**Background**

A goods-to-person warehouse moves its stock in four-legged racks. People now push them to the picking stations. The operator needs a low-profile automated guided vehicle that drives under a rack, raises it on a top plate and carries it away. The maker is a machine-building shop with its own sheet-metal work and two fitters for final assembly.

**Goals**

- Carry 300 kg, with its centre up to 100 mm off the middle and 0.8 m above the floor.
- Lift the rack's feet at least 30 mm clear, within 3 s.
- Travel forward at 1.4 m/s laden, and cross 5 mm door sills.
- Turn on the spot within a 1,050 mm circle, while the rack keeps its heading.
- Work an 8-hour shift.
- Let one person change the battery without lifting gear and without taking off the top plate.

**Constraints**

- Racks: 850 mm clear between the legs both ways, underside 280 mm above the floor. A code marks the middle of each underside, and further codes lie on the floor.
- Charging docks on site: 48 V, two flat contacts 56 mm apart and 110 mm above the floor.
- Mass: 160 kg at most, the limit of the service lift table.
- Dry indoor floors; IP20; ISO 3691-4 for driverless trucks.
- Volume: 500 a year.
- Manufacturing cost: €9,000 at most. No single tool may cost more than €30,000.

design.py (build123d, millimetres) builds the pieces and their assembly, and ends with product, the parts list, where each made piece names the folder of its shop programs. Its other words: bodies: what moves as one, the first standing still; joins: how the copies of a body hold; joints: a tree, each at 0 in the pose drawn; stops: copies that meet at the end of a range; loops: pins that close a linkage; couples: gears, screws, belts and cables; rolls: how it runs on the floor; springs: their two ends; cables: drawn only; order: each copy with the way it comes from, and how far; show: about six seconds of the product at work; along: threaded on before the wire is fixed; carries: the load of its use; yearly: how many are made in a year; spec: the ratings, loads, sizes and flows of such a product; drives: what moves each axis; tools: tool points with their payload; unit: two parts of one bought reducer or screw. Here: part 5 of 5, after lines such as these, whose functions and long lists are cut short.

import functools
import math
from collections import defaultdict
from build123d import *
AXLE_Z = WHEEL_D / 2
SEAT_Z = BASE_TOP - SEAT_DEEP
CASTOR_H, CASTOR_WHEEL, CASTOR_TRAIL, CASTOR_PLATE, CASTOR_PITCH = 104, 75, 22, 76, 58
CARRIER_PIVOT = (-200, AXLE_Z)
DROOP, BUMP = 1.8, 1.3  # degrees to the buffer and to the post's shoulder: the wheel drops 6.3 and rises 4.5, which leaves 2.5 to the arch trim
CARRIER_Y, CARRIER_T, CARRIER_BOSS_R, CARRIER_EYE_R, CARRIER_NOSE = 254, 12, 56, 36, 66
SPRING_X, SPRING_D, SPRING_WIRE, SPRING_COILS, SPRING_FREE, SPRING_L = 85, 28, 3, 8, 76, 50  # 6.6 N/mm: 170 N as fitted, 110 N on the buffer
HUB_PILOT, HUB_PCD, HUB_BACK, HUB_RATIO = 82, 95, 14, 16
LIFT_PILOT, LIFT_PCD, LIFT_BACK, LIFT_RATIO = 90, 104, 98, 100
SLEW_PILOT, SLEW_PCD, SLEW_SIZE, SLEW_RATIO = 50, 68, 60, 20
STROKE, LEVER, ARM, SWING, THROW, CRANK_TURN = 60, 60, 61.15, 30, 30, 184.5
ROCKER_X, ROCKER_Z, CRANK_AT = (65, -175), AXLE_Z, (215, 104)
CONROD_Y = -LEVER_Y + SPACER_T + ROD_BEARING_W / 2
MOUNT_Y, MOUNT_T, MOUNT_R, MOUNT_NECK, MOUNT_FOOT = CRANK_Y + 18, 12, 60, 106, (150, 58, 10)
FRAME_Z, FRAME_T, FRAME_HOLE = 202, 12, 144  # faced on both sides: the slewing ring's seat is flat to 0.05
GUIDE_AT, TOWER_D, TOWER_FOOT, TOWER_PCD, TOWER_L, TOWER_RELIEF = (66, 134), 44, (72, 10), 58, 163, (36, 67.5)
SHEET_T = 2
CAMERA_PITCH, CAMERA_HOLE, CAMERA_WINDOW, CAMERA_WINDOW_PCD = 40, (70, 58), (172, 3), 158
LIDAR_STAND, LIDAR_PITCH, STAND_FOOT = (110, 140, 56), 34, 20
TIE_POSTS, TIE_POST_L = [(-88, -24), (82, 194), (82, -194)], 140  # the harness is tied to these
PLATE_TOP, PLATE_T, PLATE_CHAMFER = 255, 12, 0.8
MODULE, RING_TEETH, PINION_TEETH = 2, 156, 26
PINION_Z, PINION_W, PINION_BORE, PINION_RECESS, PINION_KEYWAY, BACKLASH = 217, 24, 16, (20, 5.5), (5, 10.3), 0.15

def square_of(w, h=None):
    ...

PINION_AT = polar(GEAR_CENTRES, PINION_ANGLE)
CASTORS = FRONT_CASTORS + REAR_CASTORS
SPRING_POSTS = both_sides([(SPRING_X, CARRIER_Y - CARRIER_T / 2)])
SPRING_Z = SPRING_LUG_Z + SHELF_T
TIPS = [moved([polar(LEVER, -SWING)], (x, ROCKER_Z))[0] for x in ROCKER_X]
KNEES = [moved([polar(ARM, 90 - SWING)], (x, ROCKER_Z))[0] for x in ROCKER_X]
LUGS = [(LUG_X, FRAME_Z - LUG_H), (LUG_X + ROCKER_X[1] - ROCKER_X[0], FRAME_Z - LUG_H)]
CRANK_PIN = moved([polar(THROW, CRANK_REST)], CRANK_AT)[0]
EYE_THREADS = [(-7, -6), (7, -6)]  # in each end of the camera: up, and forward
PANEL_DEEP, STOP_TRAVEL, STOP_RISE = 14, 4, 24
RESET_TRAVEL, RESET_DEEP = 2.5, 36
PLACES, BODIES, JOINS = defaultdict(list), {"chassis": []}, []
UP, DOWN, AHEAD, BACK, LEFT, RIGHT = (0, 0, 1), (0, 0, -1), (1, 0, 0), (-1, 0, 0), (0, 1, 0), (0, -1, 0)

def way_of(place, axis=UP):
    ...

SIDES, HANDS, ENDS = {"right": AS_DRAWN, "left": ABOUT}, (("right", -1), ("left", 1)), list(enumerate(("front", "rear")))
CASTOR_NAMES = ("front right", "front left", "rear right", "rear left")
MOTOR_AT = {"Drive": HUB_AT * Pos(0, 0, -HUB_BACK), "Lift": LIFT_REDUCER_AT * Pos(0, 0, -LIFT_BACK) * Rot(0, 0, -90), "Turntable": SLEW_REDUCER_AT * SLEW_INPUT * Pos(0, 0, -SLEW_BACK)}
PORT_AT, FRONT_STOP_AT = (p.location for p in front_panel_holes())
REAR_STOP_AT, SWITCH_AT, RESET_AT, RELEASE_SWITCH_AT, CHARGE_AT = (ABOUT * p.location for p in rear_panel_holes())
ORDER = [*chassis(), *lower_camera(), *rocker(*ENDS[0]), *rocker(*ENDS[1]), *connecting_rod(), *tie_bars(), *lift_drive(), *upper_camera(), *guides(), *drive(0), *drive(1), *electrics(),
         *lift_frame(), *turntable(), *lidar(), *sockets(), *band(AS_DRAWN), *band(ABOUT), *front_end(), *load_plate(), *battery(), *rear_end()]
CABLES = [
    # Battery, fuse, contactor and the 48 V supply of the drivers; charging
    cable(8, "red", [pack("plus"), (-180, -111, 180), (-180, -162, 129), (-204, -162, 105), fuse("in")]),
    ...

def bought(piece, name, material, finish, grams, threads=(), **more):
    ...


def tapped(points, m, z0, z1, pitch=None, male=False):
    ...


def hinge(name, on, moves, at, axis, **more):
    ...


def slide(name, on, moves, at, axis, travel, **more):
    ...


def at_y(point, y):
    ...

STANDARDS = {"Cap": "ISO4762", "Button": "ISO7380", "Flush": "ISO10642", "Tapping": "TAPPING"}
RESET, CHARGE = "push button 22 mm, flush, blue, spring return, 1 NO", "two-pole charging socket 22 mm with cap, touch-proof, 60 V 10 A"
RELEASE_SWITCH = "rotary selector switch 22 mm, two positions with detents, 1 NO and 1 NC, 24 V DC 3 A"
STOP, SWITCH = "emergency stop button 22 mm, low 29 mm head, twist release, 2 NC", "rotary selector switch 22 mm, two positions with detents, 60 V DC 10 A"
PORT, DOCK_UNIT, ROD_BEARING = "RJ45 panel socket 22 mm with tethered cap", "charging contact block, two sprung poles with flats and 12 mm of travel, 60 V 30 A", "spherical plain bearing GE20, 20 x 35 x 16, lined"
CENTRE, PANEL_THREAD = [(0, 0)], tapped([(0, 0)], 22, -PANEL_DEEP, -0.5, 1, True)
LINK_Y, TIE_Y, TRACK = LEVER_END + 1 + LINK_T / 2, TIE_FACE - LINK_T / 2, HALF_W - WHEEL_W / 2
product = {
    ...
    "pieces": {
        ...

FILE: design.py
        **bought("Bumper strip", "pressure-sensing safety edge 21 x 12 with T-foot and moulded ends, two-wire with end resistor", "rubber EPDM", "black rubber", 170),
        **bought("Plate plug", "counterbore plug 20 x 6", "rubber EPDM", "black rubber", 2.3),
        **bought("Suspension buffer", "rubber buffer ring 14.5 x 32 x 8, 80 Shore A", "rubber NBR", "black rubber", 6),
        **bought("Cover socket", "blind-mate drawer socket, 20 poles, 60 V 15 A", "PA6", "black plastic", 32),
        **bought("Cover plug", "blind-mate drawer plug with floating insert, 20 poles, 60 V 15 A", "PA6", "black plastic", 32),
        **bought("Deck plug", "snap-in hole plug 16, for a wall to 3.5", "PA6", "white plastic", 1),
        **bought("Battery", "LiFePO4 battery pack 48 V 30 Ah, with management board, thermistors, fused charge switch and fused service terminal", "steel", "#2a4f86 paint", 13000),
        **bought("Servo driver", "two-axis servo driver 48 V, 20 A and 60 A peak an axis, CANopen, brake and encoder outputs, brake release input, braking chopper, safe torque off", "aluminium", "black paint", 620),
        **bought("Safety controller", "two-channel safety controller 24 V 5 W, with speed monitor, ramp-monitored safe stop SS1, field switching and reset input", "PC", "yellow plastic", 300),
        **bought("Braking resistor", "wirewound braking resistor 5 ohm 100 W, aluminium housed", "aluminium", "aluminium", 120),
        **bought("Brake release unit", "DC converter 48 V to 24 V 2 A, with two fused diode inputs and two switched outputs", "aluminium", "aluminium", 130),
        **bought("Converter", "DC converter 48 V to 24 V 10 A, six fused outputs", "aluminium", "aluminium", 450),
        **bought("Contactor", "DC contactor 100 A, 24 V coil, with precharge resistor", "PA6", "black plastic", 200),
        **bought("Fuse holder", "two-way fuse holder with 63 A and 10 A fuses, 58 V", "PA6", "black plastic", 70),
        **bought("Computer", "fanless navigation computer 24 V 25 W, with inertial sensor, 5 W audio amplifier, USB, CAN and Ethernet ports", "aluminium", "dark grey paint", 750),
        **bought("Radio", "WLAN client 24 V 4 W with two antennas", "aluminium", "dark grey paint", 140),
        **bought("Speaker", "voice warning speaker, 8 ohm 5 W, front flange", "steel", "black paint", 110),
        **bought("Lidar", "safety-related 2D lidar 50 x 50 x 70, 270 degrees, 10 m, switched protective fields with two outputs, 24 V 3.6 W", "PC", "black plastic", 130, tapped(square_of(LIDAR_PITCH), 3, 0, 7)),
        **bought("Code camera", "code reading camera with ring light, 24 V 5 W", "aluminium", "black paint", 190, tapped(square_of(CAMERA_PITCH), 4, 0, 8)),
        **bought("Obstacle camera", "depth camera, 87 x 58 degrees, USB, 5 V 3 W", "aluminium", "dark grey paint", 90,
                 [{"male": False, "d": 3, "pitch": 0.5, "from": [s * (LIDAR_STAND[0] / 2 - SHEET_T), *at], "to": [s * (LIDAR_STAND[0] / 2 - SHEET_T - 8), *at]} for s in (-1, 1) for at in EYE_THREADS]),
        **bought("Limit switch", "slotted optical sensor 5 mm, 24 V", "PBT", "black plastic", 4),
        **bought("Zero sensor", "inductive proximity sensor M12, 2 mm, 24 V", "brass", "nickel", 25, tapped(CENTRE, 12, 0, -40, 1, True)),
        "Sensor nut": {"bought": "ISO4035 M12x1"}, "Nut M3": {"bought": "ISO4032 M3"},
        **bought("Lock washer", "pair of wedge-locking washers M8, 8.7 x 13.5 x 2", "steel", "zinc steel", 1.5),
        **bought("Battery pad", "self-adhesive foam pad 20 x 36 x 3", "EPDM foam", "black rubber", 0.4), **bought("Grommet", "cable sleeve 3.5 for a 5 hole", "rubber EPDM", "black rubber", 0.2),
        **bought("Tie post", "hexagon standoff M6 x 140, male and female", "steel", "zinc steel", 93, tapped(CENTRE, 6, TIE_POST_L, TIE_POST_L - 14.4) + tapped(CENTRE, 6, 0, -8, male=True)),
        **bought("Stop button body", STOP, "PA6", "black plastic", 10, PANEL_THREAD), **bought("Stop button head", STOP, "PA6", "red plastic", 8), **bought("Stop button contacts", STOP, "PA6", "grey plastic", 24),
        **bought("Main switch body", SWITCH, "PA6", "black plastic", 60, PANEL_THREAD), **bought("Main switch knob", SWITCH, "PA6", "black plastic", 9),
        **bought("Release switch body", RELEASE_SWITCH, "PA6", "black plastic", 45, PANEL_THREAD), **bought("Release switch knob", RELEASE_SWITCH, "PA6", "black plastic", 9),
        **bought("Reset button body", RESET, "PA6", "black plastic", 20, PANEL_THREAD), **bought("Reset button head", RESET, "PA6", "blue plastic", 2),
        **bought("Charge socket", CHARGE, "PA6", "black plastic", 18, PANEL_THREAD), **bought("Charge cap", CHARGE, "rubber", "black rubber", 3),
        **bought("Port body", PORT, "aluminium", "aluminium", 20, PANEL_THREAD), **bought("Port cap", PORT, "rubber", "black rubber", 3),
        **bought("Panel nut", "panel nut M22 x 1", "brass", "nickel", 6, tapped(CENTRE, 22, 0, 4, 1)),
        **bought("Dock block", DOCK_UNIT, "PA6", "black plastic", 45), **bought("Dock contact", DOCK_UNIT, "copper", "copper", 10),
        **{name: {"bought": STANDARDS[name.split()[0]] + " " + name.split()[-1], "finish": "stainless steel" if name in ("Button screw M5x10", "Flush screw M4x10") else "blackened steel"} for name in PLACES if " screw " in name},
    },
    "bodies": BODIES,
    # Screws in metal also get medium threadlocker, and dowels retaining compound; wrapped bushes and dowels are drawn without the oversize that they are sold with
    "joins": JOINS,
    # A carrier rocks only where the floor is uneven. The crank ends at its two dead centres, not at stops.
    "joints": [
        *[j for side, s in HANDS for j in (
            hinge(side + " suspension", "chassis", side + " carrier", at_y(CARRIER_PIVOT, s * (CARRIER_Y - CARRIER_T / 2)), RIGHT, range=[-DROOP, BUMP]),
            hinge(side + " wheel", side + " carrier", side + " wheel", (0, s * TRACK, AXLE_Z), LEFT),
            hinge(side + " rotor", side + " carrier", side + " rotor", (0, s * (CARRIER_Y - HUB_BACK), AXLE_Z), LEFT))],
        *[j for name, (x, y), body in zip(CASTOR_NAMES, CASTORS, ("chassis", "chassis", "right carrier", "left carrier")) for j in (
            hinge(name + " swivel", body, name + " fork", (x, y, 60), UP), hinge(name + " castor", name + " fork", name + " castor", (x - CASTOR_TRAIL, y, CASTOR_WHEEL / 2), LEFT))],
        hinge("lift crank", "chassis", "crank", at_y(CRANK_AT, MOUNT_Y), RIGHT, range=[0, CRANK_TURN]),
        hinge("lift rotor", "chassis", "lift rotor", at_y(CRANK_AT, MOUNT_Y + LIFT_BACK), RIGHT),
        hinge("crank pin", "crank", "connecting rod", at_y(CRANK_PIN, CONROD_Y), RIGHT),
        *[hinge(end + " rocker", "chassis", end + " rocker", (ROCKER_X[k], 0, ROCKER_Z), RIGHT) for k, end in ENDS],
        *[hinge(side + " tie bar", "front rocker", side + " tie bar", at_y(KNEES[0], s * TIE_Y), RIGHT) for side, s in HANDS],
        *[hinge(f"{end} {side} link", end + " rocker", f"{end} {side} link", at_y(TIPS[k], s * LINK_Y), RIGHT) for k, end in ENDS for side, s in HANDS],
        slide("lift", "chassis", "lift frame", (*GUIDE_AT, SEAT_Z + TOWER_L), UP, [0, STROKE]),
        hinge("turntable", "lift frame", "turntable", (0, 0, PINION_Z), UP),
        hinge("pinion", "lift frame", "pinion", (*PINION_AT, FRAME_Z), UP),
        hinge("turntable rotor", "lift frame", "turntable rotor", MOTOR_AT["Turntable"].position, AHEAD),
        *[slide(name, "chassis", name, at.position, way_of(at, DOWN), [0, STOP_TRAVEL], holds_by=[f"Stop button head-{k}", f"Stop button body-{k}"])
          for k, name, at in ((1, "front stop button", FRONT_STOP_AT), (2, "rear stop button", REAR_STOP_AT))],
        hinge("main switch", "chassis", "main switch", SWITCH_AT.position, way_of(SWITCH_AT), range=[0, 90], holds_by=["Main switch knob-1", "Main switch body-1"]),
        hinge("release switch", "chassis", "release switch", RELEASE_SWITCH_AT.position, way_of(RELEASE_SWITCH_AT), range=[0, 90], holds_by=["Release switch knob-1", "Release switch body-1"]),
        slide("reset button", "chassis", "reset button", RESET_AT.position, way_of(RESET_AT, DOWN), [0, RESET_TRAVEL], holds_by=["Reset button head-1", "Reset button body-1"]),
    ],
    "stops": [s for k, (side, _) in enumerate(HANDS, 1) for s in ({"joint": side + " suspension", "at": -DROOP, "between": [f"Spring lug-{k}", f"Suspension buffer-{k}"]},
                                                                {"joint": side + " suspension", "at": BUMP, "between": [f"Spring lug-{k}", f"Spring post-{k}"]})],
    "springs": [{"copy": f"Suspension spring-{k + 1}", "from": [side + " carrier", [*SPRING_POSTS[k], SPRING_Z]], "to": ["chassis", [*SPRING_POSTS[k], SPRING_Z + SPRING_L]]} for k, side in enumerate(SIDES)],
    "loops": [
        {"between": ["connecting rod", "front rocker"], "at": at_y(KNEES[0], CONROD_Y), "axis": RIGHT},
        *[{"between": [side + " tie bar", "rear rocker"], "at": at_y(KNEES[1], s * TIE_Y), "axis": RIGHT} for side, s in HANDS],
        *[{"between": [f"{end} {side} link", "lift frame"], "at": at_y(LUGS[k], s * LINK_Y), "axis": RIGHT} for k, end in ENDS for side, s in HANDS],
    ],
    "couples": [
        *[{"follows": side + " rotor", "drive": side + " wheel", "ratio": -HUB_RATIO, "between": [f"Hub sun gear-{k}", f"Hub drum-{k}"], "unit": True} for k, (side, _) in enumerate(HANDS, 1)],
        {"follows": "lift rotor", "drive": "lift crank", "ratio": LIFT_RATIO, "between": ["Lift reducer sun gear-1", "Lift reducer output-1"], "unit": True},
        {"follows": "pinion", "drive": "turntable", "ratio": -RING_TEETH / PINION_TEETH, "between": ["Pinion-1", "Slewing ring gear-1"]},
        {"follows": "turntable rotor", "drive": "pinion", "ratio": SLEW_RATIO, "between": ["Turntable reducer sun gear-1", "Turntable reducer output-1"], "unit": True},
    ],
    "rolls": {"along": AHEAD, "wheels": [[side + " wheel", f"Wheel tread-{k}"] for k, (side, _) in enumerate(HANDS, 1)] + [[name + " castor", f"Castor wheels-{k}"] for k, name in enumerate(CASTOR_NAMES, 1)]},
    "drives": [
        *[{"joint": side + " wheel", "by": [f"Drive motor stator-{k}", f"Drive motor rotor-{k}"], "rated": 19, "peak": 55, "speed": 1125, "brake": True} for k, (side, _) in enumerate(HANDS, 1)],
        {"joint": "lift crank", "by": ["Lift motor stator-1", "Lift motor rotor-1"], "rated": 210, "peak": 230, "speed": 180, "brake": True},
        {"joint": "turntable", "by": ["Turntable motor stator-1", "Turntable motor rotor-1"], "rated": 135, "peak": 270, "speed": 90, "brake": True},
    ],
    "tools": [{"on": "Load plate-1", "at": [0, 0, PLATE_TOP], "payload_kg": 300}],
    "carries": [{"on": ["Load plate-1"], "newtons": 2950}],
    # Rails
    #   48 V, 53 A (110 A peak): battery (30 Ah) - 63 A fuse - contactor - a pair of its own to each of the two drivers; red and black 8, 16 mm2 throughout.
    #     The left driver's chopper puts what the battery cannot take back into the braking resistor (670 W at 58 V; a laden stop gives 530 W at first); black 5.
    #   48 V, 10 A: battery - 10 A fuse - main switch - converter; red and black 3 (1.5 mm2). With the switch off the 24 V rail dies, the contactor drops and the brakes close.
    #   48 V, 15 A: dock contacts - the battery's fused charge switch, open until the robot has docked; red and black 5 (4 mm2).
    #   48 V, 10 A: charging socket - the battery's fused service terminal, looped through the brake release unit; black 5 (2 x 1.5 mm2). A hand charger wakes and charges a flat pack.
    #   24 V, 10 A: the converter's six fused outputs - safety controller, computer, interface board, radio and each code camera; grey 5.
    #     The safety controller feeds the lidar (yellow 5) and, through the control cables, the drivers' logic and the brakes.
    #   24 V, 2 A: the brake release unit, fed by the service terminal or the hand charger, whatever the main switch and the stop circuit do.
    #     The release switch (grey 4) lets it lift both wheel brakes, through a diode in each driver (grey 3); the laden robot is then pushed with about 110 N.
    #     Its second contact (yellow 3) holds the safety controller in torque off. The lift's brake is never lifted so: a rack is lowered under power, after a reset or on the hand charger, or with the hand crank on the motor's tail shaft and the main switch off.
    #   5 V and 3.3 V: regulators on the interface board. 5 V for the depth camera comes from the computer's USB port.
    # Loads and inputs
    #   Drive motors (11 A, 33 A peak): first axis of the right and the left driver, orange 10 (3 x 4 mm2, screened).
    #   Lift motor (20 A, limited to 22 A, and by the crank's angle to 2.3 times what the rated load asks): second axis of the right driver, orange 12 (3 x 6 mm2).
    #   Turntable motor (11 A, 22 A peak): second axis of the left driver, orange 9 (3 x 2.5 mm2).
    #   Each brake (black 4) and encoder (green 5) goes to its motor's axis.
    #   Lidar's protective field, two stop buttons, two bumper strips and the reset button: inputs of the safety controller, yellow.
    #     Every stop is a safe stop SS1: the motors brake at 1.0 m/s2 on a monitored ramp, and at standstill the holding brakes close and both torque-off channels drop.
    #     After a field stop the robot goes on by itself. A stop button or a bumper also drops the contactor's coil (yellow) at the ramp's end, 1.7 s at most, until the reset button is pressed.
    #     The brakes close on a moving robot only if the ramp or the supply fails. The safety controller counts such stops, and has each brake tested against its motor at every start.
    #   Control cables, violet 6: CAN, 24 V, stop request, torque off, and the wheel encoders' signals back to the speed monitor.
    #     It sets the field by the speed, 1.8 m at 1.57 m/s (1.23 of ramp, 0.24 of reaction, 0.07 to the bumper), and holds reversing and spinning, which the lidar does not see, to 0.3 m/s.
    #   Battery data, safety controller and interface board: CAN to the computer, violet 4.
    #   Lidar's scan, depth camera, both code cameras, radio and service port: computer, blue; speaker: the computer's amplifier, grey 3.
    #   Both lift limit switches and the turntable's zero sensor: interface board, grey 3; the four light boards: its switched outputs. There is no fan.
    #   All that sits in a cover is wired to that cover's plug; a cover that is off opens the stop circuit.
    # Every cable leaves its socket straight for the length of its plug. The plugs, and the ties that hold the cables to posts, ribs and covers, are not drawn
    "cables": CABLES,
    "order": ORDER,
    "show": [{"move": {"roll": 600}, "seconds": 1.5}, {"move": {"lift crank": CRANK_TURN}, "seconds": 1.5}, {"move": {"turntable": 180}, "seconds": 2},
             {"move": {"roll": 0}, "seconds": 1.5}, {"move": {"lift crank": 0}, "seconds": 1.5}],
    "spec": {"size": [926, 664, PLATE_TOP], "grams": 146000, "volts": 48, "ip": 20, "run_hours": 8,
             "work": [{"drive": "lift crank", "by": "motor", "out": "lift", "travel": STROKE, "newtons": 2950, "rated": 210000}],
             "loads": [{"on": "Load plate-1", "newtons": 2950, "way": DOWN, "at": [0, 100, PLATE_TOP]}]},
}
